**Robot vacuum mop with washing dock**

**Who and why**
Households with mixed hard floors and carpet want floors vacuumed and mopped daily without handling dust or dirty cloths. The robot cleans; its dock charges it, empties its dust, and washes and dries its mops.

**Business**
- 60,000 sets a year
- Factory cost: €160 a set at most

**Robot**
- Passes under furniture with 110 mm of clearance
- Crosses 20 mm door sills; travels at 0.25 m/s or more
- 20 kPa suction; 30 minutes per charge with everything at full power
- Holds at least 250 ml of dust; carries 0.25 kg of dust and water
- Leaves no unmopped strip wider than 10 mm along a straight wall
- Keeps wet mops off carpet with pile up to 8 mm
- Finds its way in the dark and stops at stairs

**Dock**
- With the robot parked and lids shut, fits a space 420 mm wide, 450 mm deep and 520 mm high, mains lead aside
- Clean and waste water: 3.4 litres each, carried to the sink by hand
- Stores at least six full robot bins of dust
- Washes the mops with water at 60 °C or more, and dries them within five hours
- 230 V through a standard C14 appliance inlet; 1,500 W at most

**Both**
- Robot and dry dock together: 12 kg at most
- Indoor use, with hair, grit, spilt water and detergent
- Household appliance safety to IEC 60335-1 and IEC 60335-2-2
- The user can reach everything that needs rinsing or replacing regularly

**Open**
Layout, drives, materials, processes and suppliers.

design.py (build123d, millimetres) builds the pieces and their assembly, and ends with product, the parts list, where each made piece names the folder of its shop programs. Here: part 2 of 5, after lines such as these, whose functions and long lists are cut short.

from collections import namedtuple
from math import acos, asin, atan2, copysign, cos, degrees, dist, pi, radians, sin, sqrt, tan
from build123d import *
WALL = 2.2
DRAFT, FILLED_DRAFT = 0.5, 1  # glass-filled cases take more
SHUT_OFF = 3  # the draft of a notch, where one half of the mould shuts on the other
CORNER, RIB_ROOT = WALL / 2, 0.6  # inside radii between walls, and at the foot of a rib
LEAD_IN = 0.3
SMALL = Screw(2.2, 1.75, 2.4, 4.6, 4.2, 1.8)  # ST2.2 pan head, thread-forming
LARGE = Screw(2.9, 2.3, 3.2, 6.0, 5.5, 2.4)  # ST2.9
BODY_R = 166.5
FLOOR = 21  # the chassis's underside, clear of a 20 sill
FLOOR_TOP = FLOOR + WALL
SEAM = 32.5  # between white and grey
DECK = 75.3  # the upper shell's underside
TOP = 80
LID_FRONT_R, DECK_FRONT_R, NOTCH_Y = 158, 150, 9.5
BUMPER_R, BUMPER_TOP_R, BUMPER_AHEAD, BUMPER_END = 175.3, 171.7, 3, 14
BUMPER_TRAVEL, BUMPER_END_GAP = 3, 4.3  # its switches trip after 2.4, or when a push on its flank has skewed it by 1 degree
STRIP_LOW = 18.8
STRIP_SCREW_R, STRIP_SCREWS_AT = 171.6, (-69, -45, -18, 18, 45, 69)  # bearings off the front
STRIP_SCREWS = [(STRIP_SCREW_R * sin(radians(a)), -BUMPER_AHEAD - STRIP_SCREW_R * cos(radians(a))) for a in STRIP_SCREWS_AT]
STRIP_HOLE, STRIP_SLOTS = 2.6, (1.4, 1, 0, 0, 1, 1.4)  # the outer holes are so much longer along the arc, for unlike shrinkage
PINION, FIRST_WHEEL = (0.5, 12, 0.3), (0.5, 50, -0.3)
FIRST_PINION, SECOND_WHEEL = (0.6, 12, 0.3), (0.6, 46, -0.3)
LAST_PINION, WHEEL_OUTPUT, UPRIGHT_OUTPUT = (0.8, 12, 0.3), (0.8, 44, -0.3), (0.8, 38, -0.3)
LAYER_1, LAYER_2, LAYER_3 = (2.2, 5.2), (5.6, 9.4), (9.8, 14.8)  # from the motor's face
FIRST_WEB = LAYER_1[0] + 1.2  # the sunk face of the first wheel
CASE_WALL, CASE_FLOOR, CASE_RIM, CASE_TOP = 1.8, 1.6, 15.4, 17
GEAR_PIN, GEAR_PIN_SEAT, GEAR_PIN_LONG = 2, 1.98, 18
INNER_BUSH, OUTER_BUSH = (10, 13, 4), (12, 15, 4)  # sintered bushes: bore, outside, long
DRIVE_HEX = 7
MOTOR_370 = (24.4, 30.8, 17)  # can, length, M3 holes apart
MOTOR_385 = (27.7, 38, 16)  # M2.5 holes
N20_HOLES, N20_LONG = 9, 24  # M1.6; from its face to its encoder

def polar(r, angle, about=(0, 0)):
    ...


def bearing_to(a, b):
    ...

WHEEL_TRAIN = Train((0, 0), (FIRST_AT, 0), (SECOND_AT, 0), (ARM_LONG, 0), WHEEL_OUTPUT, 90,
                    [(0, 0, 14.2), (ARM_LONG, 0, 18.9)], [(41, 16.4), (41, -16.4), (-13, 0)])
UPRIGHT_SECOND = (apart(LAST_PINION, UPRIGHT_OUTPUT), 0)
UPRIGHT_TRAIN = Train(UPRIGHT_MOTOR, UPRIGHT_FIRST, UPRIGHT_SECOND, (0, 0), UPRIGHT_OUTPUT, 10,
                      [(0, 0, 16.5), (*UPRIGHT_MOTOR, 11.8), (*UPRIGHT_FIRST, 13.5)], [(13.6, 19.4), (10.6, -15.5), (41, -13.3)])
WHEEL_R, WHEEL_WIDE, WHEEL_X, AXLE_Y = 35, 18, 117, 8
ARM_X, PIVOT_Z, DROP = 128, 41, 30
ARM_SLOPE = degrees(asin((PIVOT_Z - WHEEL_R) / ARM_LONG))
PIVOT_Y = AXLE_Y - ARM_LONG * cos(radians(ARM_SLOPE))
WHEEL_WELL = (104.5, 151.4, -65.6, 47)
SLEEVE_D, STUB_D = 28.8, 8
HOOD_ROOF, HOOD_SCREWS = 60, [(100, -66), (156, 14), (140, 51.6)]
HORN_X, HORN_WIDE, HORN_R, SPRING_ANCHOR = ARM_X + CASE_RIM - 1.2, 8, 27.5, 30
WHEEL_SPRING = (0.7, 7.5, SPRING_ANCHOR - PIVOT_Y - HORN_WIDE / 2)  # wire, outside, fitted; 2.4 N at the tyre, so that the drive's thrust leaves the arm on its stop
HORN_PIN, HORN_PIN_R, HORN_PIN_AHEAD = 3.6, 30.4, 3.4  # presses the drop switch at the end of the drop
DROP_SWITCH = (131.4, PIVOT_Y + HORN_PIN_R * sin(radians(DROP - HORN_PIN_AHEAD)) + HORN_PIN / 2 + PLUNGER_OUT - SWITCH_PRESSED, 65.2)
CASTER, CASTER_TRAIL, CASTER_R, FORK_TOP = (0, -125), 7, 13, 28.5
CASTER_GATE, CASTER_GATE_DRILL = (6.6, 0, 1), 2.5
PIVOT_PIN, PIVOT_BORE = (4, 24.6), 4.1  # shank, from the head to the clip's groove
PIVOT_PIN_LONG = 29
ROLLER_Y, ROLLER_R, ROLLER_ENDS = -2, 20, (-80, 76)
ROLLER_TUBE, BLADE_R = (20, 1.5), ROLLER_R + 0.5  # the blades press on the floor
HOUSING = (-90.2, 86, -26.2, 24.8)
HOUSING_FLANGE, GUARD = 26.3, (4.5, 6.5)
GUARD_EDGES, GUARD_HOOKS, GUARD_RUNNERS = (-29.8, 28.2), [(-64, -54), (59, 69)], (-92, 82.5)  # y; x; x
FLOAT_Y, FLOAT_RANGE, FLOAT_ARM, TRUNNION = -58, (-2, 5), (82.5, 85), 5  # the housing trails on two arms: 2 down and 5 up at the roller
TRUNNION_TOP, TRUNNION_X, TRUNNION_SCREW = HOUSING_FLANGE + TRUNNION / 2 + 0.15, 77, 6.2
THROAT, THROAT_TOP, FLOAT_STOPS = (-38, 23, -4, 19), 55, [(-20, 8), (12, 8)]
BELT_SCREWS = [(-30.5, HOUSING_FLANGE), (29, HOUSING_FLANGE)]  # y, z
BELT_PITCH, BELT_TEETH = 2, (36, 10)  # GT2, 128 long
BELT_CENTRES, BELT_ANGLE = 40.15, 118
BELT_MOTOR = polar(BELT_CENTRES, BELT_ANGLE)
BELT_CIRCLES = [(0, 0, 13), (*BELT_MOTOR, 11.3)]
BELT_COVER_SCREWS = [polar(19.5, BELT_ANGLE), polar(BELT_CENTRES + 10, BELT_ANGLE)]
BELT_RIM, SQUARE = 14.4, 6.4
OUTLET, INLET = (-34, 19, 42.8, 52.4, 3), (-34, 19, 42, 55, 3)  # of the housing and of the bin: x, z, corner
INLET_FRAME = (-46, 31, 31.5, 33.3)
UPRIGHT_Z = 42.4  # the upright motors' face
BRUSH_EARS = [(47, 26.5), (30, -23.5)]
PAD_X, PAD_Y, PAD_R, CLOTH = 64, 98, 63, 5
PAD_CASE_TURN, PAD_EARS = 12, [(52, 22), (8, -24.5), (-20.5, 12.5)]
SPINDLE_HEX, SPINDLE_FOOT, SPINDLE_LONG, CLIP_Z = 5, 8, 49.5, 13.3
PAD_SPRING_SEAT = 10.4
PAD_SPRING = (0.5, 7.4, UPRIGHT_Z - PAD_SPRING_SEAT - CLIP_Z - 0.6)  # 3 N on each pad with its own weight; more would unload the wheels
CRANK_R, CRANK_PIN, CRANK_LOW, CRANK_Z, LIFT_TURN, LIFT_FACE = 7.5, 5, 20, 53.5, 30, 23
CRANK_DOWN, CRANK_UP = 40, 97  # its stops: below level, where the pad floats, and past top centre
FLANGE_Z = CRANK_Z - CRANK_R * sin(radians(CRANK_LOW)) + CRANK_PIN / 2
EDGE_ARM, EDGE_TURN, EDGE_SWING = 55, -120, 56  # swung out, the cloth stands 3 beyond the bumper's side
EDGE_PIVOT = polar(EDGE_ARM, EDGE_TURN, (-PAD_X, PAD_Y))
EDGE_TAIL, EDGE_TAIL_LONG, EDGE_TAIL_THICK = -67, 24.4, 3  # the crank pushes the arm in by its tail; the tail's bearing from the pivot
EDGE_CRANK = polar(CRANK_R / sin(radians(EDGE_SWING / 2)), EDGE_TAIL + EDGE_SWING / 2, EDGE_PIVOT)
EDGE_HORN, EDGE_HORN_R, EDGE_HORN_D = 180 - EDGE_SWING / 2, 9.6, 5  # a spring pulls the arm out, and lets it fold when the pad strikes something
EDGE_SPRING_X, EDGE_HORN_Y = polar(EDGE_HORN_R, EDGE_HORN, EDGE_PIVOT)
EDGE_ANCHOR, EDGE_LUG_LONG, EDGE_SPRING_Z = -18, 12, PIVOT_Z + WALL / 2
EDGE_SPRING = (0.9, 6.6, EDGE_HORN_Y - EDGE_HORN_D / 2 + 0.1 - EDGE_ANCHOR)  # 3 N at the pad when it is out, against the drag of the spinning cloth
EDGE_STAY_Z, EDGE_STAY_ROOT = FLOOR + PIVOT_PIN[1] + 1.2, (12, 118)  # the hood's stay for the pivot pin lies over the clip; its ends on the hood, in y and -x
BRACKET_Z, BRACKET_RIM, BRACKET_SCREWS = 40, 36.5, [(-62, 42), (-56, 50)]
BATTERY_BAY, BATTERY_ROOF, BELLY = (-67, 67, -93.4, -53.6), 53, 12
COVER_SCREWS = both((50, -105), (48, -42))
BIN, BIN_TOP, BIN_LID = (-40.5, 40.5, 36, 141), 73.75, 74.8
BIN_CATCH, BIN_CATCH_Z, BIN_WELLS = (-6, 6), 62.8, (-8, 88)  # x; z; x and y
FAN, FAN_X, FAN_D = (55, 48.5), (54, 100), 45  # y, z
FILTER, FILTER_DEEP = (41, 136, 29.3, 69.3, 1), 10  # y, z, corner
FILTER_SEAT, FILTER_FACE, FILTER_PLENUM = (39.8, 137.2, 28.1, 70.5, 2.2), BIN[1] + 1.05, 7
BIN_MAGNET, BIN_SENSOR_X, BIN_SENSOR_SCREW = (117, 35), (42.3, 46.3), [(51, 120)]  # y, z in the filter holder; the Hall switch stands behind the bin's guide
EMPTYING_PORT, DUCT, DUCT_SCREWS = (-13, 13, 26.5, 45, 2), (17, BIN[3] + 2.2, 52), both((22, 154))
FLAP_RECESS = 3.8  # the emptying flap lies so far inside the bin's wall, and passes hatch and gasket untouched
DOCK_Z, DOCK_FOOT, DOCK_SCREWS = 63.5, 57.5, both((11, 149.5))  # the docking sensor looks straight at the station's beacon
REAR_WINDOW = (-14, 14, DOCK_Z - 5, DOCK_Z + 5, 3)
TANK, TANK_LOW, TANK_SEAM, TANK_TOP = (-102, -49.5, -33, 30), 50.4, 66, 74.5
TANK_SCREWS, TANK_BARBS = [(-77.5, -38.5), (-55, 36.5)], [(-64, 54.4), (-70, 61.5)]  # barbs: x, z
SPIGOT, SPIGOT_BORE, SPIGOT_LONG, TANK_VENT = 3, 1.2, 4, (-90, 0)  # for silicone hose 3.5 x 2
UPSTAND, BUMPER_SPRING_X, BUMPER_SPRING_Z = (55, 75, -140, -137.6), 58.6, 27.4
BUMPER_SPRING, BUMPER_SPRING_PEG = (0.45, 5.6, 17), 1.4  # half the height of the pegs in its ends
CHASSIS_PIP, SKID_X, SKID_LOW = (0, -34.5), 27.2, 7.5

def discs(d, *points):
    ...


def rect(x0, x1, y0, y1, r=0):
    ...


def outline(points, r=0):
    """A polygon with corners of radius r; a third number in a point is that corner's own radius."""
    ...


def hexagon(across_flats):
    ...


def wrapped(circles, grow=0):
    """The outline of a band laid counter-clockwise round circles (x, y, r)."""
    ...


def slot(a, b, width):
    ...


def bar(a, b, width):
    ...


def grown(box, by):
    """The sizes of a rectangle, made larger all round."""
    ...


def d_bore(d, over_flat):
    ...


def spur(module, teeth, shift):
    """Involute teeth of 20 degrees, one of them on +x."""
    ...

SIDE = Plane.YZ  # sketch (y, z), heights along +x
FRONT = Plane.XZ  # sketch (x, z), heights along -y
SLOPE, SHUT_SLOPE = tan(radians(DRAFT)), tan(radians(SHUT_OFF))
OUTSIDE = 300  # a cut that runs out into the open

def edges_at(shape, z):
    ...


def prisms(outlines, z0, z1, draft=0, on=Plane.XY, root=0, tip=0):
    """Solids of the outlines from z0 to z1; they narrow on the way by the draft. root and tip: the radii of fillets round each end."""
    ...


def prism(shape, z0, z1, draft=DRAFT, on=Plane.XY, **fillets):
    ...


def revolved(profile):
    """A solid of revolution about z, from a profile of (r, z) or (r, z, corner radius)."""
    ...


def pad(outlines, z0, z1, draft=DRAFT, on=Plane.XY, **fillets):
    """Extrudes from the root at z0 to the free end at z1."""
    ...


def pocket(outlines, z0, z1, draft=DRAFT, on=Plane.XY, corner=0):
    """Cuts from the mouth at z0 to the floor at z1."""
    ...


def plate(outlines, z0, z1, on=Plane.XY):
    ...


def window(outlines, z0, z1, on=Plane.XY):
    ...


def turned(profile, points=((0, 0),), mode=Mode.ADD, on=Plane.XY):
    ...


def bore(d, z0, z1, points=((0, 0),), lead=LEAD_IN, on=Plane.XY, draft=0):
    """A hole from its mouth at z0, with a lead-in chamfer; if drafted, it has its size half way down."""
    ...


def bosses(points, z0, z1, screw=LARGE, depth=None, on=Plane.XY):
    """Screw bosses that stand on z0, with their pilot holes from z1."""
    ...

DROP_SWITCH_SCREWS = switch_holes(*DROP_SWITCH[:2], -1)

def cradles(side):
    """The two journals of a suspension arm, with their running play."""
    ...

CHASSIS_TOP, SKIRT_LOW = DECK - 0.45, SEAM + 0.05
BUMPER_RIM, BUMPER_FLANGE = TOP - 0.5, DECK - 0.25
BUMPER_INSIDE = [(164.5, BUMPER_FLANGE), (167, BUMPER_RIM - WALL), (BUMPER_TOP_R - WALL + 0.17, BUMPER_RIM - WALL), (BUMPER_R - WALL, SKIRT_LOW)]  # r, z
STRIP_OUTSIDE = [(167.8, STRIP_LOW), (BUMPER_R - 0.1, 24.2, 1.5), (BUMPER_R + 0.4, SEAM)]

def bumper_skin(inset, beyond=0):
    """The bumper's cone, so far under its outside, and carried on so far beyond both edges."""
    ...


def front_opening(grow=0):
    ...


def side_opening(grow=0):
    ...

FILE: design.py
def make_bumper():
    low, rim, flange = SKIRT_LOW, BUMPER_RIM, BUMPER_FLANGE
    with BuildPart() as part:
        turned([(BUMPER_R, low), (BUMPER_TOP_R, rim, 2.5), (167, rim, 4), (161, flange + WALL, 4), (153, flange + WALL), (153, flange), *BUMPER_INSIDE], [(0, -BUMPER_AHEAD)])
        add([boss & bumper_skin(1) for boss in prisms([discs(5.4, p) for p in STRIP_SCREWS], rim - 1.6, low, DRAFT)])
        bore(SMALL.pilot, low, low + 18, STRIP_SCREWS)
        pocket(rect(-190, 190, BUMPER_END - 0.4, 190), TOP, SEAM - 1)
        window(rect(-168.6, 168.6, NOTCH_Y - BUMPER_END_GAP, 30), flange - 1, TOP)
        add([front_opening(), side_opening()], mode=Mode.SUBTRACT)
    return part.part


def strip_holes(wide):
    """Two round holes in the middle set the strip on the bumper; the others are slots along its arc."""
    return [slot(polar(-more / 2, a, p), polar(more / 2, a, p), wide) if more else discs(wide, p) for p, a, more in zip(STRIP_SCREWS, STRIP_SCREWS_AT, STRIP_SLOTS)]


def make_bumper_strip():
    centre = [(0, -BUMPER_AHEAD)]
    u0, u1, v0, v1 = UPSTAND
    with BuildPart() as part:
        turned([(160, STRIP_LOW), *STRIP_OUTSIDE, (BUMPER_R - 1.8, SEAM), (BUMPER_R - 2.2, 25.4, CORNER), (167, FLOOR - 0.1, CORNER), (160, FLOOR - 0.1)], centre)
        inside = Pos(*centre[0]) * revolved([(0, STRIP_LOW + 1), (167.4, STRIP_LOW + 1), (BUMPER_R - 1, 24.8), (BUMPER_R - 0.6, SEAM), (0, SEAM)])
        add([tube & inside for tube in prisms(strip_holes(7.2), STRIP_LOW, SEAM, DRAFT)])
        pocket(strip_holes(4.8), STRIP_LOW - 1, SEAM - 1.8)
        window(strip_holes(STRIP_HOLE), SEAM - 2, SEAM)
        pocket(rect(-190, 190, BUMPER_END - 0.1, 190), SEAM + 1, STRIP_LOW - 1)
        for side in (1, -1):  # tongues and upstands that guide the bumper and seat its springs
            plate(outline([(side * u0, v1), (side * u1, v1), (side * u1, -146), (side * u0, -155)]), STRIP_LOW, FLOOR - 0.1)
            pad(rect(side * u0, side * u1, v0, v1), FLOOR - 0.1, BUMPER_SPRING_Z - BUMPER_SPRING_PEG)
            pad(rect(side * (u0 + 0.1), side * (u1 - 0.1), v0 + 0.1, v1 - 0.04), BUMPER_SPRING_Z - BUMPER_SPRING_PEG, SEAM)
            plate(rect(side * (BUMPER_SPRING_X - 1.5), side * (BUMPER_SPRING_X + 1.5), v1 - 1, v1 + 2), BUMPER_SPRING_Z - BUMPER_SPRING_PEG, BUMPER_SPRING_Z + BUMPER_SPRING_PEG)
    return part.part


def skirt_skin(inset):
    """The skirt's cone, so far under its outside."""
    return revolved([(0, SEAM), (BODY_R - inset, SEAM), (BODY_R - inset - (TOP - SEAM) * SLOPE, TOP), (0, TOP)])


PANE_FLANGE = (WALL + 0.05, WALL + 1.25)  # its two faces, under the outside


def pane(opening, sunk):
    """A window flush with the bumper, with a sunk field and a flange that is bonded behind it."""
    with BuildPart() as part:
        add((opening(-0.1) & bumper_skin(0)) - bumper_skin(PANE_FLANGE[1]))
        add((opening(2) & bumper_skin(PANE_FLANGE[0])) - bumper_skin(PANE_FLANGE[1]))
        add(opening(-sunk) - bumper_skin(1.2), mode=Mode.SUBTRACT)
    return part.part


def make_front_window():
    return pane(front_opening, 3)


def make_side_window():
    return pane(side_opening, 2)


def make_rear_window():
    """Passes the infrared of the docking sensor"""
    with BuildPart() as part:
        add((prism(rect(*grown(REAR_WINDOW, -0.05)), -160, -170, 1, FRONT) & skirt_skin(0)) - skirt_skin(PANE_FLANGE[1]))
        add((prism(rect(*grown(REAR_WINDOW, 2)), -160, -170, 1, FRONT) & skirt_skin(PANE_FLANGE[0])) - skirt_skin(PANE_FLANGE[1]))
        pocket(rect(*grown(REAR_WINDOW, -1.5)), -160, -BODY_R + 2, 1, FRONT)
    return part.part


def make_battery_cover():
    x0, x1, y0, y1 = grown(BATTERY_BAY, 6.5)
    with BuildPart() as part:
        pad(rect(x0, x1, y0, y1, 8), FLOOR, BELLY, 30)
        plate([slot((x, y), (x, min(max(y, y0 + 2), y1 - 2)), 9) for x, y in COVER_SCREWS], FLOOR, FLOOR - 2)
        pocket(rect(*grown((x0, x1, y0, y1), -2.5), 5.5), FLOOR, BELLY + WALL, 30, corner=1)
        window(discs(LARGE.clear, *COVER_SCREWS), BELLY, FLOOR + 1)
    return part.part


# ---- Gearboxes: one family of gears serves wheels, side brush and pads ---------------------

def motor_holes(train):
    return [polar(side * MOTOR_370[2] / 2, train.motor_holes, train.motor) for side in (1, -1)]


def gear_case(train):
    """The motor's half of a gearbox."""
    pins, corner = [train.first, train.second], CASE_WALL / 2
    pad(wrapped(train.circles, CASE_WALL), CASE_RIM, 0, FILLED_DRAFT)
    pocket(wrapped(train.circles), CASE_RIM, CASE_FLOOR, FILLED_DRAFT, corner=corner)
    pocket(discs(5.9, *motor_holes(train)), CASE_FLOOR + corner, CASE_FLOOR, FILLED_DRAFT)  # flat seats for the motor screws' heads
    bosses(train.screws, CASE_FLOOR, CASE_RIM, SMALL, 12)
    pad([discs(4.4, p) for p in pins], 0, -2.2)
    pad(discs(4.2, train.first), CASE_FLOOR, LAYER_1[0] - 0.15)
    pad(discs(4.2, train.second), CASE_FLOOR, LAYER_2[0] - 0.15)
    bore(GEAR_PIN_SEAT, LAYER_1[0] - 0.15, -1, [train.first])
    bore(GEAR_PIN_SEAT, LAYER_2[0] - 0.15, -1, [train.second])
    _, outside, long = INNER_BUSH
    pad(discs(outside + 3.6, train.output), 0, CASE_FLOOR - long - 1, root=corner)
    bore(outside - 0.09, CASE_FLOOR, CASE_FLOOR - long, [train.output])
    window([discs(INNER_BUSH[0] + 0.8, train.output), discs(6.5, train.motor), discs(3.2, *motor_holes(train))], -4, CASE_FLOOR + 0.01)


def gear_cover(train):
    pins = [train.first, train.second]
    plate([wrapped(train.circles, CASE_WALL), discs(SMALL.boss + 0.6, *train.screws)], CASE_RIM, CASE_TOP)
    pad([discs(4.4, p) for p in pins], CASE_TOP, CASE_TOP + 1.4)
    pad(discs(4.4, train.first), CASE_RIM, LAYER_2[1] + 0.15)
    pad(discs(4.4, train.second), CASE_RIM, LAYER_3[1] + 0.15)
    bore(GEAR_PIN + 0.04, LAYER_2[1] + 0.15, CASE_TOP + 0.2, [train.first])
    bore(GEAR_PIN + 0.04, LAYER_3[1] + 0.15, CASE_TOP + 0.2, [train.second])
    _, outside, long = OUTER_BUSH
    pad(discs(outside + 3.6, train.output), CASE_TOP, CASE_RIM + long + 1)
    bore(outside - 0.09, CASE_RIM, CASE_RIM + long, [train.output])
    window([discs(OUTER_BUSH[0] + 0.8, train.output), discs(SMALL.clear, *train.screws)], CASE_RIM - 0.01, CASE_RIM + 6)


def case_ears(points):
    """Bosses beside the case, for screws from under the chassis."""
    for p in points:
        plate(bar(p, polar(7, bearing_to(p, UPRIGHT_SECOND), p), 6) - wrapped(UPRIGHT_TRAIN.circles, 1), CASE_RIM, CASE_RIM - 2)
        pad(bar(p, polar(7, bearing_to(p, UPRIGHT_SECOND), p), 1.6) - wrapped(UPRIGHT_TRAIN.circles, 0.8), CASE_RIM, CASE_RIM - 8)
    pad([discs(LARGE.boss + 0.3, p) for p in points], CASE_RIM, CASE_RIM - 9.5)
    bore(LARGE.pilot, CASE_RIM, CASE_RIM - 8.3, points, draft=DRAFT)


LIFT_PLANE = Plane((0, 0, 0), x_dir=(*polar(1, LIFT_TURN + 90), 0), z_dir=(*polar(1, LIFT_TURN), 0))  # sketch (across, z), heights toward the motor


def lift_wall():
    """The lift motor is screwed to this wall, through three open slots. Two blocks stop its crank."""
    axis = UPRIGHT_Z - CRANK_Z
    pad(Rot(0, 0, LIFT_TURN) * rect(LIFT_FACE - 1.95, LIFT_FACE + 0.05, -7.6, 7.6), 0, axis - 2.8)
    pad([Rot(0, 0, LIFT_TURN) * rect(LIFT_FACE - 1, LIFT_FACE + 11, v - 0.7, v + 0.7) for v in (-3, 3)], 0, axis + 5.05)
    across, below = polar(CRANK_R, CRANK_DOWN)
    pad([Rot(0, 0, LIFT_TURN) * rect(LIFT_FACE - 10.4, LIFT_FACE - 8, v - 1.5, v + 1.5) for v in (across, -across)], 0, axis + below + 3.05)
    window([slot((v, axis), (v, axis - 6), wide) for v, wide in ((0, 4.1), (N20_HOLES / 2, 1.7), (-N20_HOLES / 2, 1.7))], LIFT_FACE - 3, LIFT_FACE + 1, on=LIFT_PLANE)


def make_brush_case():
    with BuildPart() as part:
        gear_case(UPRIGHT_TRAIN)
        case_ears(BRUSH_EARS)
    return part.part


def make_pad_case():
    with BuildPart() as part:
        gear_case(UPRIGHT_TRAIN)
        case_ears(PAD_EARS)
        lift_wall()
    return part.part


PIVOT_TOP = UPRIGHT_Z - FLOOR - PIVOT_PIN[1] + 0.25


def make_edge_arm():
    """The right pad's gear case, with its pivot, the tail that its crank pushes and the horn that its spring pulls."""
    pivot, top = (EDGE_ARM, 0), PIVOT_TOP
    horn, horn_top = polar(EDGE_HORN_R, EDGE_TURN - EDGE_HORN, pivot), UPRIGHT_Z - EDGE_SPRING_Z - 1.4
    with BuildPart() as part:
        gear_case(UPRIGHT_TRAIN)
        lift_wall()
        outside = wrapped(UPRIGHT_TRAIN.circles, 0.9)
        pad(Pos(*pivot) * Rot(0, 0, EDGE_TURN - EDGE_TAIL) * rect(-1, EDGE_TAIL_LONG, CRANK_PIN / 2 + 0.01, CRANK_PIN / 2 + EDGE_TAIL_THICK), CASE_RIM, CASE_RIM - 4.2, FILLED_DRAFT)
        plate(outline([(44, 14), (44, -12), (EDGE_ARM, -4), (EDGE_ARM + 2.5, 3)]) - outside, CASE_RIM, CASE_RIM - 2)
        pad([bar(pivot, p, 1.9) - outside for p in ((43, -5), (43, 12))] + [bar(pivot, horn, 1.9)], CASE_RIM, 1)
        pad(discs(EDGE_HORN_D + 0.1, horn), CASE_RIM, horn_top)
        pocket(discs(2, horn), horn_top, horn_top + 8)  # the spring hooks in here
        pad(discs(9, pivot), CASE_RIM, top, FILLED_DRAFT)
        bore(PIVOT_BORE, CASE_RIM, top, [pivot])
    return part.part


def make_gear_cover():
    with BuildPart() as part:
        gear_cover(UPRIGHT_TRAIN)
    return part.part

def make_left_wheel_case():
    shoulder, end = WHEEL_WELL[0] + 2.6 - ARM_X, WHEEL_WELL[0] - 0.4 - ARM_X
    up, can = 90 + ARM_SLOPE, MOTOR_370[0] / 2
    with BuildPart() as part:
        gear_case(WHEEL_TRAIN)
        turned([(can + 0.15, 0), (15.6, 0), (15.2, shoulder), (SLEEVE_D / 2, shoulder), (SLEEVE_D / 2, end), (can + 0.55, end)])  # pivot sleeve
        window(discs(GEAR_PIN_SEAT, WHEEL_TRAIN.first), -1, 0)
        horn = slot(polar(14, up), polar(HORN_R, up), HORN_WIDE) - wrapped(WHEEL_TRAIN.circles, 0.9)
        pin = polar(HORN_PIN_R, up + HORN_PIN_AHEAD)
        plate(horn + discs(HORN_PIN + 0.6, pin) - discs(2.4, polar(HORN_R, up)), CASE_RIM, CASE_RIM - 2.4)
        pad(discs(HORN_PIN + 0.15, pin), CASE_RIM - 2.4, 1.5)
    return part.part


def make_right_wheel_case():
    return mirror(make_left_wheel_case(), Plane.XZ)


def make_wheel_cover():
    shoulder, end = WHEEL_WELL[1] - 2.6 - ARM_X, WHEEL_WELL[1] + 0.3 - ARM_X
    with BuildPart() as part:
        gear_cover(WHEEL_TRAIN)
        turned([(0, CASE_TOP), (5.6, CASE_TOP), (5.5, shoulder), (STUB_D / 2, shoulder), (STUB_D / 2, end - LEAD_IN), (STUB_D / 2 - LEAD_IN, end), (0, end)])  # pivot stub
        turned([(0, CASE_RIM), (3.6, CASE_RIM), (2.2, shoulder - 1), (2.1, end - 1.6), (0, end - 1.6)], mode=Mode.SUBTRACT)
    return part.part


def make_motor_pinion():
    with BuildPart() as part:
        plate(spur(*PINION), LAYER_1[0] - 0.3, LAYER_1[1] + 0.2)
        bore(1.97, LAYER_1[0] - 0.3, LAYER_1[1] + 0.2, lead=0.2)  # the shaft's knurl cuts into it
    return part.part


def make_first_gear():
    with BuildPart() as part:
        plate(spur(*FIRST_WHEEL), *LAYER_1)
        pocket(discs(20) - discs(5.6), LAYER_1[0], FIRST_WEB, 0)
        plate(spur(*FIRST_PINION), LAYER_1[1], LAYER_2[1])
        bore(GEAR_PIN + 0.12, LAYER_1[0], LAYER_2[1], lead=0.2)
    return part.part


def make_second_gear():
    with BuildPart() as part:
        plate(spur(*SECOND_WHEEL), *LAYER_2)
        pocket(discs(22) - discs(5.6), LAYER_2[0], LAYER_2[0] + 1.8, 0)
        plate(spur(*LAST_PINION), LAYER_2[1], LAYER_3[1])
        bore(GEAR_PIN + 0.12, LAYER_2[0], LAYER_3[1], lead=0.2)
    return part.part


INNER_END, OUTER_END = CASE_FLOOR - INNER_BUSH[2] - 1.6, CASE_RIM + OUTER_BUSH[2] + 0.4
HEX_LONG = 8


def output_gear(gear, inner_end, outer_end):
    """The last gear, in one piece with its two journals."""
    inner, outer = INNER_BUSH[0] / 2 - 0.07, OUTER_BUSH[0] / 2 - 0.07
    plate(spur(*gear), *LAYER_3)
    pocket(discs(gear[0] * (gear[1] - 8.5)) - discs(13.8), LAYER_3[1], LAYER_3[1] - 2.8, 0, corner=CORNER)
    turned([(0, inner_end), (inner - LEAD_IN, inner_end), (inner, inner_end + LEAD_IN), (inner, CASE_FLOOR + 0.15), (5.5, CASE_FLOOR + 0.15), (5.6, LAYER_3[0], RIB_ROOT),
            (6.9, LAYER_3[0]), (6.9, CASE_RIM - 0.15), (outer, CASE_RIM - 0.15), (outer, outer_end - LEAD_IN), (outer - LEAD_IN, outer_end), (0, outer_end)])


def make_wheel_gear():
    with BuildPart() as part:
        output_gear(WHEEL_OUTPUT, INNER_END, OUTER_END)
        pad(hexagon(DRIVE_HEX), INNER_END, INNER_END - HEX_LONG)
        turned([(0, OUTER_END), (4.1, OUTER_END), (4, LAYER_3[0] + 1), (3.2, LAYER_3[0] - 1), (2.7, INNER_END + 1.6), (0, INNER_END + 1.6)], mode=Mode.SUBTRACT)
        bore(LARGE.pilot, INNER_END - HEX_LONG, INNER_END + 0.3)
    return part.part


def make_brush_gear():
    with BuildPart() as part:
        output_gear(UPRIGHT_OUTPUT, INNER_END + 1, OUTER_END)
        pad(hexagon(DRIVE_HEX), OUTER_END, OUTER_END + HEX_LONG)
        pocket(discs(6.8), INNER_END + 1, OUTER_END - 1.7)
        bore(LARGE.pilot, OUTER_END + HEX_LONG, OUTER_END - 0.3)
    return part.part


def make_pad_gear():
    """The spindle slides in its hexagon, and the pressure spring lies in its lower journal."""
    with BuildPart() as part:
        output_gear(UPRIGHT_OUTPUT, INNER_END + 1, OUTER_END - 0.4)
        pocket(hexagon(SPINDLE_HEX + 0.35), INNER_END + 1, PAD_SPRING_SEAT)
        pocket(discs(PAD_SPRING[1] + 0.9), OUTER_END - 0.4, PAD_SPRING_SEAT)
    return part.part


# ---- Wheels and caster -------------------------------------------------------------------
RIM_R, WHEEL_WEB = 29.5, ARM_X + INNER_END - HEX_LONG - WHEEL_X


def make_wheel():
    """z points outward from the wheel's middle."""
    half, hub = WHEEL_WIDE / 2, WHEEL_WEB + HEX_LONG - 0.2
    with BuildPart() as part:
        turned([(0, WHEEL_WEB - WALL), (RIM_R - 2.3, WHEEL_WEB - WALL, CORNER), (RIM_R - 2.1, -half), (RIM_R - 0.1, -half), (RIM_R, -1), (RIM_R + 1, -1), (RIM_R + 1, 1), (RIM_R, 1), (RIM_R - 0.1, half),
                (RIM_R - 2.1, half), (RIM_R - 2.3, WHEEL_WEB, CORNER), (6.3, WHEEL_WEB, CORNER), (6.2, hub), (0, hub)])
        pad([bar(polar(5.8, a), polar(RIM_R - 1.6, a), 1.5) for a in range(0, 360, 60)], WHEEL_WEB, WHEEL_WEB + 6, root=RIB_ROOT)
        pocket(hexagon(DRIVE_HEX + 0.12), hub, WHEEL_WEB)
        window(discs(LARGE.clear), -half, half)
    return part.part


def make_tyre():
    """Deep lugs right across the tread, which hook over a sill's edge; moulded over the wheel's rim."""
    half, lugs = WHEEL_WIDE / 2, 18
    lug = discs(2 * WHEEL_R) & outline([polar(r, a) for r, a in ((RIM_R + 2, -6.4), (WHEEL_R + 1, -5), (WHEEL_R + 1, 5), (RIM_R + 2, 6.4))])
    with BuildPart() as part:
        turned([(RIM_R - 0.1, -half), (WHEEL_R - 3.1, -half), (WHEEL_R - 3, 0), (WHEEL_R - 3.1, half), (RIM_R - 0.1, half), (RIM_R, 1), (RIM_R + 1, 1), (RIM_R + 1, -1), (RIM_R, -1)])
        for side in (1, -1):
            block = prism(lug, 0, side * (half - 0.5))
            add([Rot(0, 0, k * 360 / lugs) * block for k in range(lugs)])
    return part.part


def make_left_hood():
    """Closes the wheel well, holds the arm's pivot down and stops the arm both ways."""
    x0, x1, y0, y1 = grown(WHEEL_WELL, -0.15)
    roof = HOOD_ROOF - 2
    arch = lambda r: prism(discs(2 * r, (AXLE_Y, WHEEL_R)), x0 - 5, x1, 0, SIDE)
    slot_end = PIVOT_Y + (HOOD_ROOF - PIVOT_Z) * tan(radians(DROP)) + HORN_WIDE / 2 / cos(radians(DROP))
    hook = PIVOT_Z + HORN_R
    with BuildPart() as part:
        pad(rect(x0, x1, y0, y1, 3.85), PIVOT_Z, HOOD_ROOF)
        add(prism(rect(x0, ARM_X + 1.6, y0, y1, 3.85), PIVOT_Z, TOP) & arch(WHEEL_R + 3.9))
        plate([slot((x, y), (min(max(x, x0 + 4), x1 - 4), min(max(y, y0 + 4), y1 - 4)), 7) for x, y in HOOD_SCREWS], PIVOT_Z, PIVOT_Z + WALL)
        pocket(rect(x0 + 2.1, x1 - 2.1, y0 + 2.1, y1 - 2.1, 1.8), PIVOT_Z, roof, corner=CORNER)
        room = (prism(rect(x0 + 2.1, ARM_X - 0.5, y0 + 2.1, y1 - 2.1, 1.8), PIVOT_Z, TOP) & arch(WHEEL_R + 1.8)).solid()
        add(room.fillet(CORNER, room.edges().filter_by(GeomType.ELLIPSE)), mode=Mode.SUBTRACT)
        add(cradles(1), mode=Mode.SUBTRACT)
        plate(rect(HORN_X - 3, HORN_X + 2.6, AXLE_Y - 1, AXLE_Y + 0.2), roof, WHEEL_R + WHEEL_TRAIN.circles[1][2] + CASE_WALL + 0.01)  # upper stop
        window(rect(HORN_X - 1.8, HORN_X + 1.8, PIVOT_Y - HORN_WIDE / 2 - 0.5, slot_end), roof - 1, HOOD_ROOF + 1)  # its end is the lower stop
        pad(rect(HORN_X - 1.25, HORN_X + 1.25, SPRING_ANCHOR - 0.07, SPRING_ANCHOR + 12), HOOD_ROOF, hook + 3.4)
        pocket(rect(HORN_X - 3, HORN_X + 3, SPRING_ANCHOR + 3.4, SPRING_ANCHOR + 6), hook + 4, hook - 1)  # the spring hooks in here
        window(rect(ARM_X + 1, HORN_X, PIVOT_Y - HORN_WIDE / 2 - 0.5, PIVOT_Y + 0.6), roof - 1, HOOD_ROOF + 1)  # lets the horn's pin through
        bosses(DROP_SWITCH_SCREWS, HOOD_ROOF, DROP_SWITCH[2], SMALL, DROP_SWITCH[2] - roof)
        window(discs(LARGE.clear, *HOOD_SCREWS), PIVOT_Z - 1, PIVOT_Z + 3)
    return part.part


def hood_plan(inset):
    x0, x1, y0, y1 = grown(WHEEL_WELL, -inset)
    return rect(-x0, -x1, y0, y1, 4 - inset)


def edge_stay(grow=0):
    """It starts inside the right hood's wall, and reaches round its corner."""
    front, rear = EDGE_STAY_ROOT
    return wrapped([(-WHEEL_WELL[0] - 4.5, front, 2), (*EDGE_PIVOT, 4.8), (-rear, WHEEL_WELL[3] - 3.5, 2)], grow)


def under_edge_stay():
    """The core rises here, and gives the wall under the stay its draft and its fillet."""
    wall = prism(hood_plan(0.25), EDGE_STAY_Z, PIVOT_Z, SHUT_OFF, root=CORNER)
    return prism(edge_stay((EDGE_STAY_Z - PIVOT_Z) * SHUT_SLOPE), PIVOT_Z, EDGE_STAY_Z, SHUT_OFF) - wall


def make_right_hood():
    """It also carries the far end of the edge arm's spring, and a stay holds the top of the arm's pivot pin against that spring's pull."""
    with BuildPart() as part:
        add(mirror(make_left_hood(), Plane.YZ, mode=Mode.PRIVATE))
        plate(rect(-WHEEL_WELL[0] - 1, EDGE_SPRING_X + 3.6, EDGE_ANCHOR - EDGE_LUG_LONG, EDGE_ANCHOR) - discs(2.4, (EDGE_SPRING_X, EDGE_ANCHOR - 3.4)), PIVOT_Z, PIVOT_Z + WALL)
        plate(edge_stay() - hood_plan(1), EDGE_STAY_Z - CORNER, EDGE_STAY_Z + WALL)
        root = prism(edge_stay() & hood_plan(0), EDGE_STAY_Z, HOOD_ROOF, 0)
        fillet(edges_at(part.part, EDGE_STAY_Z + WALL).filter_by(lambda edge: root.is_inside(edge.center())), CORNER)
        add(under_edge_stay(), mode=Mode.SUBTRACT)
        bore(PIVOT_BORE, EDGE_STAY_Z, EDGE_STAY_Z + WALL, [EDGE_PIVOT])
    return part.part


def coil(wire, outside, long):
    with BuildPart() as part:
        plate(discs(outside) - discs(outside - 2 * wire), 0, long)
    return part.part


def make_wheel_spring():
    return coil(*WHEEL_SPRING)


def make_edge_spring():
    return coil(*EDGE_SPRING)


def make_pad_spring():
    return coil(*PAD_SPRING)


def make_bumper_spring():
    return coil(*BUMPER_SPRING)


def caster_axle_pin(reach=13):
    return prism(discs(2.92, (CASTER_TRAIL, CASTER_R)), -reach, reach, 0, SIDE)


def make_caster_fork():
    """About the swivel's axis, at the robot's heights."""
    cheek = outline([(CASTER_TRAIL - 4.5, CASTER_R - 4.5, 3.5), (CASTER_TRAIL + 4.5, CASTER_R - 4.5, 3.5), (16, FORK_TOP + 1), (-12, FORK_TOP + 1)])
    with BuildPart() as part:
        turned([(0, FORK_TOP), (20.6, FORK_TOP, CORNER), (20.8, 19), (22.8, 19), (22.6, FORK_TOP + WALL, 3), (4.5, FORK_TOP + WALL, CORNER), (4.4, FORK_TOP + 5.5), (0, FORK_TOP + 5.5)])
        add([prism(rect(s * 8.3, s * 11.1, -20, 20), FORK_TOP + 1, 5) & prism(cheek, -12, 12, 0, SIDE) for s in (1, -1)])
        add(caster_axle_pin(), mode=Mode.SUBTRACT)
        bore(PIVOT_PIN[0] - 0.04, FORK_TOP, FORK_TOP + 6)
    return part.part


def caster_dimple():
    """In the roller's web, where a drill's point takes off the gate."""
    x, y, web = CASTER_GATE
    return Pos(x, y, web) * revolved([(0, 0), (CASTER_GATE_DRILL / 2, 0), (0, -0.3 * CASTER_GATE_DRILL)])


def make_caster_roller():
    half = [(1.6, 8.2), (3.4, 8.2), (3.6, 1, 1), (CASTER_R - 3.3, 1, 1), (CASTER_R - 3.1, 7.5), (CASTER_R - 1.6, 7.5, 0.6)]
    with BuildPart() as part:
        turned([*half, (CASTER_R - 0.1, 1.5), (CASTER_R - 0.1, -1.5), *[(r, -z, *corner) for r, z, *corner in half[::-1]]])
        add(caster_dimple(), mode=Mode.SUBTRACT)
    return part.part


def make_pivot_pin():
    """The caster's stem and the edge arm's pivot; the groove takes a DIN 6799 clip of size 3.2."""
    r, grip = PIVOT_PIN[0] / 2, PIVOT_PIN[1]
    with BuildPart() as part:
        turned([(0, -1.3), (3.4, -1.3, 0.3), (3.4, 0), (r, 0), (r, grip), (1.6, grip), (1.6, grip + 0.65), (r, grip + 0.65), (r, PIVOT_PIN_LONG - 0.4), (r - 0.4, PIVOT_PIN_LONG), (0, PIVOT_PIN_LONG)])
    return part.part


# ---- Pads and their lift -----------------------------------------------------------------

def make_spindle():
    groove = CLIP_Z - SPINDLE_FOOT
    with BuildPart() as part:
        plate(hexagon(SPINDLE_HEX), 0, SPINDLE_LONG)
        turned([(1.6, groove - 0.05), (4, groove - 0.05), (4, groove + 0.6), (1.6, groove + 0.6)], mode=Mode.SUBTRACT)
        turned([(2.4, 0), (4, 0), (4, 1.6)], mode=Mode.SUBTRACT)
        window(discs(3), SPINDLE_LONG, SPINDLE_LONG - 6)  # M3
        turned([(0, SPINDLE_LONG - 5), (1.25, SPINDLE_LONG - 5), (1.25, SPINDLE_LONG - 8), (0, SPINDLE_LONG - 8.75)], mode=Mode.SUBTRACT)
    return part.part


SPINDLE_TOP = SPINDLE_FOOT + SPINDLE_LONG


def make_lift_flange():
    with BuildPart() as part:
        turned([(0, FLANGE_Z), (11, FLANGE_Z), (11, FLANGE_Z + 2), (4.7, FLANGE_Z + 2), (4.6, SPINDLE_TOP + 2), (0, SPINDLE_TOP + 2)])
        pocket(hexagon(SPINDLE_HEX + 0.14), FLANGE_Z, SPINDLE_TOP)
        window(discs(3.2), FLANGE_Z, SPINDLE_TOP + 3)
    return part.part


def make_lift_crank():
    """z runs from the motor's face toward the spindle. The second arm meets the upper stop. The edge arm has the same crank."""
    with BuildPart() as part:
        pad(discs(6.6), 8, 3.6)
        plate([wrapped([(0, 0, 3.6), (*polar(CRANK_R, a), 3)]) for a in (0, 180 + CRANK_DOWN - CRANK_UP)], 8, 10.4)
        turned([(0, 10.4), (CRANK_PIN / 2, 10.4), (CRANK_PIN / 2, 17, 0.5), (0, 17)], [(CRANK_R, 0)])
        pocket(discs(2, (CRANK_R, 0)), 8, 15.5)
        window(d_bore(2.96, 2.47), 3, 10.4)
    return part.part


BRACKET_TURN = 75  # the line through the arm motor's two screws


def make_motor_bracket():
    """A rim stiffens it against the crank's push, and drops over its two bosses."""
    holes = [polar(side * N20_HOLES / 2, BRACKET_TURN, EDGE_CRANK) for side in (1, -1)]
    circles = [(*EDGE_CRANK, 8), *[(*p, 4.2) for p in BRACKET_SCREWS]]
    with BuildPart() as part:
        pad(wrapped(circles), BRACKET_RIM, BRACKET_Z + 2, FILLED_DRAFT)
        pocket(wrapped(circles, -1.5), BRACKET_RIM, BRACKET_Z, FILLED_DRAFT)
        window([discs(4.1, EDGE_CRANK), discs(1.7, *holes), discs(SMALL.clear, *BRACKET_SCREWS)], BRACKET_Z - 1, BRACKET_Z + 3)
    return part.part


def make_pad_disc():
    top, hub = CLOTH + 1.8, CLIP_Z - 0.6
    with BuildPart() as part:
        turned([(0, CLOTH), (PAD_R - 2, CLOTH), (PAD_R - 2, top + 1.4), (PAD_R - 3.6, top + 1.4), (PAD_R - 3.7, top), (5.2, top), (5.1, hub), (0, hub)])
        plate([bar(polar(4.8, a), polar(PAD_R - 3, a), 1.2) for a in range(0, 360, 60)], top, top + 1.4)
        window([slot(polar(28, a), polar(50, a), 11) for a in range(30, 360, 60)], CLOTH - 1, top + 1)  # water drips through
        pocket(hexagon(SPINDLE_HEX + 0.2), hub, SPINDLE_FOOT)
        window(discs(6.06), CLOTH, SPINDLE_FOOT)  # the magnet pulls against the hexagon's shoulder
    return part.part


def make_pad_cloth():
    with BuildPart() as part:
        plate(discs(2 * PAD_R) - discs(18), 0, CLOTH)
    return part.part


# ---- Side brush -------------------------------------------------------------------------------------
BRUSH_SEAT, TUFT_Z, TUFT_ROOT = UPRIGHT_Z - OUTER_END - HEX_LONG, 7.2, 36
BRUSH_ARM = [(11, 13), (20, 13), (34, TUFT_Z), (41, TUFT_Z)]  # r, z of its middle line


def tuft_socket(turn, reach=42):
    return Rot(0, 0, turn) * prism(discs(3.06, (0, TUFT_Z)), TUFT_ROOT, reach, 0, SIDE)


def make_side_brush():
    """A hub with two soft arms at a right angle. The hub is."""
    section = lambda z: outline([(-2.9, z), (-1.7, z - 2.5), (1.7, z - 2.5), (2.9, z), (1.7, z + 2.5), (-1.7, z + 2.5)])
    arm = Solid.make_loft([(SIDE.offset(r) * section(z)).wire() for r, z in BRUSH_ARM], ruled=True)
    with BuildPart() as part:
        turned([(0, BRUSH_SEAT - WALL), (3.3, BRUSH_SEAT - WALL), (3.4, 9.6), (13.6, 9.6, 2), (13.9, 13), (13.8, 18), (11.6, 18), (11.3, 12.4), (6.3, 12.4), (6.2, FLOOR + 0.6), (0, FLOOR + 0.6)])
        add([Rot(0, 0, turn) * (arm - prism(discs(24), 0, 20, 0)) for turn in (0, 90)])
        add([tuft_socket(turn) for turn in (0, 90)], mode=Mode.SUBTRACT)
        pocket(hexagon(DRIVE_HEX + 0.04), FLOOR + 0.6, BRUSH_SEAT)
        window(discs(LARGE.clear), 9, BRUSH_SEAT + 1)
    return part.part


# ---- Roller ------------------------------------------------------------------------------
ROLLER_AXIS = Plane((0, ROLLER_Y, ROLLER_R), x_dir=(0, 1, 0), z_dir=(1, 0, 0))  # heights are the robot's x
BELT_PLANE = ROLLER_AXIS.offset(HOUSING[1])
BELT_EARS = [(y - ROLLER_Y, z - ROLLER_R) for y, z in BELT_SCREWS]
BELT_MOTOR_HOLES = [polar(side * MOTOR_385[2] / 2, BELT_ANGLE + 90, BELT_MOTOR) for side in (1, -1)]
CAP_D, CAP_ENDS = 14, (-95, -84)
MOUTH = (ROLLER_ENDS[0] - 3, ROLLER_ENDS[1] + 3, ROLLER_Y - 16, ROLLER_Y + 16)


def housing_outlet(reach=THROAT[3] + 1):
    return prism(rect(*OUTLET), 4 - THROAT[3], -reach, 0, FRONT)


def housing_pins(reach=1):
    return prisms(discs(LARGE.pilot, *BELT_SCREWS), HOUSING[1] - 8.6, HOUSING[1] + reach, 0, SIDE)


def make_roller_housing():
    """It trails on two arms, and follows the floor on the guard's runners. The guard hooks into four loops; the rear ones are its lower stop."""
    x0, x1, y0, y1 = HOUSING
    low, top = GUARD[1] + 0.05, 2 * ROLLER_R + 2
    vault = lambda g: prism(outline([(y0 + 2 - g, 0), (y1 - 2 + g, 0), (y1 - 2 + g, top + g, 14 + g), (y0 + 2 - g, top + g, 19 + g)]), x0 - 5, x1 + 5, 0, SIDE)
    arms = [rect(s * FLOAT_ARM[0], s * FLOAT_ARM[1], FLOAT_Y - 3.5, y0 + 1.5) for s in (1, -1)]
    with BuildPart() as part:
        pad(rect(*HOUSING, 2), HOUSING_FLANGE, low)
        add(prism(rect(*HOUSING, 2), HOUSING_FLANGE, THROAT_TOP) & vault(2.2))
        pad(rect(*THROAT, 2), HOUSING_FLANGE, THROAT_TOP)  # the throat to the bin
        for wall, edge, out in zip((y0, y1), GUARD_EDGES, (-1, 1)):
            plate([rect(a - 2.5, b + 2.5, wall - out, edge + out * 3.2) - rect(a - 0.2, b + 0.2, wall, edge + out * 0.25) for a, b in GUARD_HOOKS], HOUSING_FLANGE, HOUSING_FLANGE + 2)
        pad(arms, HOUSING_FLANGE, HOUSING_FLANGE + 5)
        pad(arms, HOUSING_FLANGE, HOUSING_FLANGE - 2)
        for s in (1, -1):
            plate(discs(TRUNNION, (FLOAT_Y, HOUSING_FLANGE)), s * (TRUNNION_X - 3), s * (FLOAT_ARM[1] - 0.3), SIDE)
        plate(discs(LARGE.boss, *BELT_SCREWS), x1 - 10, x1, on=SIDE)
        plate(rect(x1 - 10, x1 - 3, y1 - 1, BELT_SCREWS[1][0]), HOUSING_FLANGE, HOUSING_FLANGE + 2)
        add(housing_pins(), mode=Mode.SUBTRACT)
        add(prism(rect(x0 + 2, x1 - 2, y0 + 2, y1 - 2, 1), low, THROAT_TOP) & vault(0), mode=Mode.SUBTRACT)
        pocket(rect(*grown(THROAT, -1.8), 1), low, THROAT_TOP - 2)
        seat = wrapped([(ROLLER_Y, ROLLER_R, CAP_D / 2 + 0.1), (ROLLER_Y, 0, CAP_D / 2 + 0.4)])
        add([prism(seat, x - 4, x + 4, 0, SIDE) for x in (x0, x1)] + [housing_outlet()], mode=Mode.SUBTRACT)
    return part.part


def make_trunnion_cap():
    holes = [(0, side * TRUNNION_SCREW) for side in (1, -1)]
    return sheet(slot(*holes, 6.4) - discs(SMALL.clear, *holes), 1.8)


BELLOWS_ENDS = (THROAT[3] - 0.1, INLET_FRAME[2] - 0.03)


def make_inlet_bellows():
    """A thin stepped sleeve from the floating housing to the fixed frame; heights run along -y."""
    (near, far), skin, step = BELLOWS_ENDS, 0.9, 2.2
    folds = [near + (far - near) * k / 3 for k in range(3)]
    with BuildPart() as part:
        for k, y in enumerate(folds):
            pad(rect(*grown(OUTLET, 1.8 + k * step)), -far, -y, on=FRONT)
        plate(rect(*grown(OUTLET, 3.8 + 2 * step)), -far, -far + 1, FRONT)
        for k, y in enumerate(folds):
            pocket(rect(*grown(OUTLET, 1.8 + k * step - skin)), -far, -y - skin, on=FRONT)
        window(rect(*OUTLET), -far, -near, FRONT)
    return part.part


def make_inlet_frame():
    """It stands in two grooves of the chassis, between the bellows and the bin's gasket."""
    x0, x1, y0, y1 = INLET_FRAME
    with BuildPart() as part:
        plate(rect(x0, x1, FLOOR_TOP, DECK - 0.05, 1) - rect(x0 + 7, x1 - 7, INLET[3] + 7, TOP, 3) - rect(*INLET), -y0, -y1, FRONT)
    return part.part


def make_belt_case():
    """About the roller's axis; z runs outward from the housing's end."""
    with BuildPart() as part:
        pad(wrapped(BELT_CIRCLES, 1.7), 0, BELT_RIM, FILLED_DRAFT)
        plate(slot(*BELT_EARS, 6.1), 0, 2)
        pocket(wrapped(BELT_CIRCLES, 0.05), BELT_RIM, 2, FILLED_DRAFT)
        pad(discs(27), 2, 6)
        bore(20.91, 6, 1)  # bearing 6801
        bosses(BELT_COVER_SCREWS, 2, BELT_RIM, SMALL, 11)
        window([discs(18), discs(LARGE.clear, *BELT_EARS)], -1, 2.01)
        window([slot(polar(-0.5, BELT_ANGLE, p), polar(0.5, BELT_ANGLE, p), d) for p, d in zip((BELT_MOTOR, *BELT_MOTOR_HOLES), (10.1, 2.7, 2.7))], -1, 2.01)  # the belt is tensioned in these slots
    return part.part


def make_belt_cover():
    with BuildPart() as part:
        plate(wrapped(BELT_CIRCLES, 1.45), BELT_RIM, BELT_RIM + 1.6)
        pad(discs(4), BELT_RIM, BELT_RIM - 0.4)  # thrust pip
        window(discs(SMALL.clear, *BELT_COVER_SCREWS), BELT_RIM - 1, BELT_RIM + 2)
    return part.part


def pulley_r(teeth):
    return teeth * BELT_PITCH / (2 * pi) - 0.254


def pulley_teeth(teeth):
    r = pulley_r(teeth)
    return discs(2 * r) - discs(1.15, *[polar(r - 0.2, 360 * k / teeth) for k in range(teeth)])


def make_roller_pulley():
    with BuildPart() as part:
        turned([(0, 0.4), (5.7, 0.4), (6.02, 0.8), (6.02, 6), (7, 6), (7, 6.5), (12.4, 6.5), (12.4, 7.5), (0, 7.5)])
        plate(pulley_teeth(BELT_TEETH[0]), 7.5, BELT_RIM - 0.6)
        pocket(discs(17.4) - discs(4), BELT_RIM - 0.6, 8.6)
        pocket(rect(*grown((0, 0, 0, 0), SQUARE / 2 + 0.15)), 0.4, 6.4)
    return part.part


def make_motor_pulley():
    with BuildPart() as part:
        plate(pulley_teeth(BELT_TEETH[1]), 6.5, 13)
        plate(discs(8), 13, 14)
        bore(2.24, 6.5, 14, lead=0.2)
    return part.part


def make_roller_tube():
    d, wall = ROLLER_TUBE
    with BuildPart() as part:
        plate(discs(d) - discs(d - 2 * wall), *ROLLER_ENDS)
    return part.part


def make_roller_sleeve():
    """Six rubber blades in a V, which sweep toward the throat."""
    r, (x0, x1) = ROLLER_TUBE[0] / 2, ROLLER_ENDS
    middle, twist = (x0 + x1) / 2, 24
    blade = outline([(r + 0.6, -1), (BLADE_R, -0.5), (BLADE_R, 0.5), (r + 0.6, 1)])
    vee = Solid.make_loft([(Pos(0, 0, z) * Rot(0, 0, twist * abs(z - middle) / (x1 - middle)) * blade).wire() for z in [x0 + (x1 - x0) * k / 4 for k in range(5)]], ruled=True)
    with BuildPart() as part:
        plate(discs(2 * r + 3.2) - discs(2 * r - 0.5), x0, x1)
        add([Rot(0, 0, a) * vee for a in range(0, 360, 60)])
    return part.part


def roller_plug(end, out):
    """The spigot and flange that close the tube at that end; out is the way out of it."""
    r = ROLLER_TUBE[0] / 2 - ROLLER_TUBE[1] - 0.08
    turned([(0, end), (r - 2, end), (r - 1.9, end - out * 7), (r - 0.4, end - out * 7), (r, end - out * 6), (r + 0.06, end), (13, end), (13, end + out * 2), (0, end + out * 2)])


def make_drive_plug():
    end, neck = ROLLER_ENDS[1], HOUSING[1] - 0.2
    with BuildPart() as part:
        roller_plug(end, 1)
        pad(discs(10), end + 2, neck)
        pad(rect(*grown((0, 0, 0, 0), SQUARE / 2), 0.6), neck, neck + 4.8)
        turned([(0, end), (3, end), (2.8, neck - 2), (1.5, neck - 1), (1.4, neck + 3.2), (0, neck + 3.2)], mode=Mode.SUBTRACT)
    return part.part


def make_idle_plug():
    end, bearing = ROLLER_ENDS[0], CAP_ENDS[1] - 1
    with BuildPart() as part:
        roller_plug(end, -1)
        turned([(0, end - 2), (2.7, end - 2), (2.6, bearing), (2.02, bearing), (2.02, bearing - 3.7), (1.7, bearing - 4), (0, bearing - 4)])
        pocket(discs(2), end, bearing + 0.5)
    return part.part


def make_bearing_cap():
    far, near = CAP_ENDS
    with BuildPart() as part:
        pad(discs(CAP_D + 0.1), near, far)
        bore(8.92, near, near - 5)  # bearing 684
        pocket(discs(9.6), near, near - 2.1, 8)
        pocket(discs(7.6), near - 5, far + 2)
    return part.part


GUARD_BARB = HOUSING_FLANGE + 2.05
NOSE_ROOT, NOSE_TIP = (GUARD_EDGES[0] - 1, GUARD[0]), (GUARD_EDGES[0] - 17, BELLY + 0.6)  # y, z of the slope under each nose


def hook_blanks(y0, y1, tip):
    """The guard's hooks taper in width, and have their size where they enter the housing's loops."""
    more = (HOUSING_FLANGE - GUARD[1]) * SHUT_SLOPE
    return prisms([rect(a - more, b + more, y0, y1) for a, b in GUARD_HOOKS], GUARD[1], tip, SHUT_OFF)


def make_roller_guard():
    low, top = GUARD
    (front, rear), barb = GUARD_EDGES, GUARD_BARB
    runner = outline([(ROLLER_Y - 12, low + 0.5), (ROLLER_Y + 4, 0.03, 12), (ROLLER_Y + 16, 0.03, 12), (rear - 3, low + 0.5)])  # behind the sweep of the side brush
    with BuildPart() as part:
        plate(outline([(CAP_ENDS[0] - 3.5, front, 9), (HOUSING[1] - 0.5, front, 4), (HOUSING[1] - 0.5, rear, 4), (CAP_ENDS[0] - 3.5, rear, 9)]), low, top)
        chamfer(part.faces().sort_by(Axis.Z)[0].edges(), 1)
        window(rect(*MOUTH, 2), low - 1, top + 1)
        pad(rect(HOUSING[0], HOUSING[0] + 2, ROLLER_Y - 6.8, ROLLER_Y + 6.8), top, ROLLER_R - CAP_D / 2 - 0.05)  # carries the bearing cap
        pad(rect(CAP_ENDS[0] - 2.2, CAP_ENDS[0] - 0.1, ROLLER_Y - 6, ROLLER_Y + 6), top, ROLLER_R + 2)  # keeps the roller in its socket
        nose = outline([(front + 2, low), NOSE_ROOT, NOSE_TIP, (NOSE_TIP[0], BELLY + 2.4), (front - 14, BELLY + 2.4), (front + 2, top)])
        add([prism(rect(x - 1.15, x + 1.15, front - 20, front + 4), low, FLOOR) & prism(nose, x - 2, x + 2, 0, SIDE) for x in (-72, -SKID_X, SKID_X, 72)])  # these lead it over a sill
        add([prism(rect(x - 1.2, x + 1.2, front, rear), low + 0.5, 0) & prism(runner, x - 2, x + 2, 0, SIDE) for x in GUARD_RUNNERS])
        for edge, out in ((front, -1), (rear, 1)):
            hook = outline([(edge + out * v, z) for v, z in ((-1.7, top), (0, top), (0.2, barb), (0.95, barb), (0.95, barb + 0.55), (-0.3, barb + 2.65), (-1.3, barb + 2.65))])
            add([blank & prism(hook, -OUTSIDE, OUTSIDE, 0, SIDE) for blank in hook_blanks(edge - 4, edge + 4, barb + 4)])
    return part.part


def make_roller_lip():
    """A soft blade behind the mouth, which the roller sweeps the dirt against."""
    x0, x1, _, y = MOUTH
    seat = GUARD[0] - 0.03
    with BuildPart() as part:
        plate(rect(x0, x1, y, y + 8), seat, seat - 1.4)
        pad(rect(x0, x1, y, y + 1.4), seat - 1.4, 0.1)
    return part.part


# ---- Dust and water in the robot ---------------------------------------------------------

def bin_openings(reach=2):
    """The inlet, the emptying port and the filter holder's seat."""
    return (prism(rect(*INLET), -BIN[2] - 4, -BIN[2] + reach, 0, FRONT), prism(rect(*EMPTYING_PORT), -BIN[3] + FLAP_RECESS + 3, -BIN[3] - reach, 0, FRONT),
            prism(rect(*FILTER_SEAT), BIN[1] - 2.4, BIN[1] + reach, 0, SIDE))


def make_dust_bin():
    half, recess = DUCT[0] - 1.9, BIN[3] - FLAP_RECESS
    with BuildPart() as part:
        pad(rect(*BIN, 2.8), BIN_TOP, FLOOR_TOP)
        chamfer(part.faces().sort_by(Axis.Z)[0].edges(), 1)  # leads it past its gaskets
        pad(rect(*BIN_CATCH, BIN[2] - 0.95, BIN[3] + 0.95), BIN_TOP, BIN_CATCH_Z)  # ledges for the lid's catches
        pocket(rect(*grown(BIN, -1.8), 1.5), BIN_TOP, FLOOR_TOP + 1.8, corner=0.9)
        pad(rect(-half - 1.8, half + 1.8, recess - 1.8, BIN[3] - 1), FLOOR_TOP + 1.8, DUCT[2] - 0.2)
        pocket(rect(-half, half, recess, BIN[3] + 2), FLOOR_TOP, DUCT[2] - 2)
        add(list(bin_openings()), mode=Mode.SUBTRACT)
    return part.part

def make_filter_holder():
    """It plugs the bin's side. Two ribs keep the cassette off its back, and leave the air a way to the fan; heights are the robot's x."""
    back = FILTER_FACE - 1.2
    mouth = back - FILTER_PLENUM - FILTER_DEEP
    with BuildPart() as part:
        plate(rect(*grown(FILTER_SEAT, 1)), FILTER_FACE, FILTER_FACE - 1, SIDE)
        pad(rect(*grown(FILTER_SEAT, 0.04)), FILTER_FACE - 1, mouth, on=SIDE)
        pocket(rect(*grown(FILTER, 0.06)), mouth, back, on=SIDE, corner=RIB_ROOT)
        pad([rect(FAN[0] + 20, FILTER[1] - 8, z - 0.5, z + 0.5) for z in (FAN[1] - 7, FAN[1] + 8)], back, back - FILTER_PLENUM, on=SIDE, root=RIB_ROOT)
        window(discs(27.4, FAN), back - 1, FILTER_FACE, SIDE)
        pad(discs(8.6, BIN_MAGNET), back, FILTER_FACE - 4.3, on=SIDE)
        bore(6.1, FILTER_FACE, FILTER_FACE - 3.1, [BIN_MAGNET], on=SIDE, draft=DRAFT)  # for the magnet that tells the robot that bin and filter are in
    return part.part


def make_bin_lid():
    """The bin is lifted by its finger wells, and hangs on its two catches."""
    catch = [(1.05, BIN_LID), (1.05, BIN_CATCH_Z), (0.2, BIN_CATCH_Z), (0.2, BIN_CATCH_Z - 0.5), (1.25, BIN_CATCH_Z - 3.2), (2.35, BIN_CATCH_Z - 3.2), (2.5, BIN_LID)]
    wells = Pos(*BIN_WELLS)
    with BuildPart() as part:
        plate([rect(*BIN, 2.8), rect(*BIN_CATCH, BIN[2] - 2.5, BIN[3] + 2.5)], BIN_LID, BIN_LID + 2)
        plate(rect(*grown(BIN, -1.95), 1.4) - rect(*grown(BIN, -3.3), 0.5), BIN_LID, BIN_LID - 2.9)
        plate([outline([(wall + out * v, z) for v, z in catch]) for wall, out in zip(BIN[2:], (-1, 1))], *BIN_CATCH, SIDE)
        pad(wells * rect(-25.8, 25.8, -14.8, 14.8, 6.8), BIN_LID, BIN_LID - 9, root=1, tip=2)
        pocket([wells * rect(s * 1.2, s * 24, -13, 13, 5) for s in (1, -1)], BIN_LID + 2, BIN_LID - 7.2, corner=1)
    return part.part


def sheet(shape, thick):
    """A die-cut piece, lying flat."""
    with BuildPart() as part:
        plate(shape, 0, thick)
    return part.part


def make_bin_gasket():
    return sheet(rect(*BIN, 2.8) - rect(*grown(BIN, -1.93), 1.4), 1.5)


def make_inlet_flap():
    return sheet(rect(INLET[0] - 2, INLET[1] + 2, INLET[2] - 2, INLET[3] + 6, 2), 1)


def make_emptying_flap():
    return sheet(rect(EMPTYING_PORT[0] - 1.4, EMPTYING_PORT[1] + 1.4, EMPTYING_PORT[2] - 1.5, EMPTYING_PORT[3] + 4.5, 2), 2)


def make_inlet_gasket():
    return sheet(rect(*grown(INLET, 4)) - rect(*grown(INLET, 0.5)), 4)


def make_duct_gasket():
    half, _, top = DUCT
    return sheet(rect(-half - 2, half + 2, FLOOR_TOP + 0.1, top + 2, 1) - rect(-half + 2, half - 2, 0, top - 2, 1), 3.5)


def duct_channel():
    half, _, top = DUCT
    return prism(rect(-half + 1.4, half - 1.4, 0, OUTSIDE), FLOOR_TOP, top - 1.8, SHUT_OFF, tip=0.9)


def make_emptying_duct():
    """A channel that the chassis's floor closes; the docking sensor stands on its roof."""
    half, front, top = DUCT
    with BuildPart() as part:
        add(prism(rect(-half, half, front - 0.12, 180), FLOOR_TOP, top) & prism(discs(2 * BODY_R - 0.2), FLOOR_TOP, top))
        plate(slot(*DUCT_SCREWS, 6.4), FLOOR_TOP, FLOOR_TOP + 1.6)
        add(duct_channel(), mode=Mode.SUBTRACT)
        window(discs(SMALL.clear, *DUCT_SCREWS), FLOOR, FLOOR_TOP + 3)
        bosses(DOCK_SCREWS, top, DOCK_FOOT, SMALL, 5.7)
    return part.part


BOOT_LIP = FILTER_FACE - 0.45


def make_fan_boot():
    """Carries the fan and seals it to the filter; heights are the robot's x."""
    r, face = FAN_D / 2, FAN_X[0]
    with BuildPart() as part:
        turned([(14.2, BOOT_LIP), (16, BOOT_LIP), (r + 1.75, face - 2.5), (r + 1.75, face + 22), (r - 0.5, face + 22), (r - 0.5, face), (19.5, face), (19.5, face - 3)])
    return part.part


def make_muffler():
    return sheet(rect(0, 18, 0, 44, 2), 8)


def tank_bores(reach=9):
    return prisms(discs(SPIGOT_BORE, *TANK_BARBS), -TANK[2] - 3, -TANK[2] + reach, 0, FRONT)
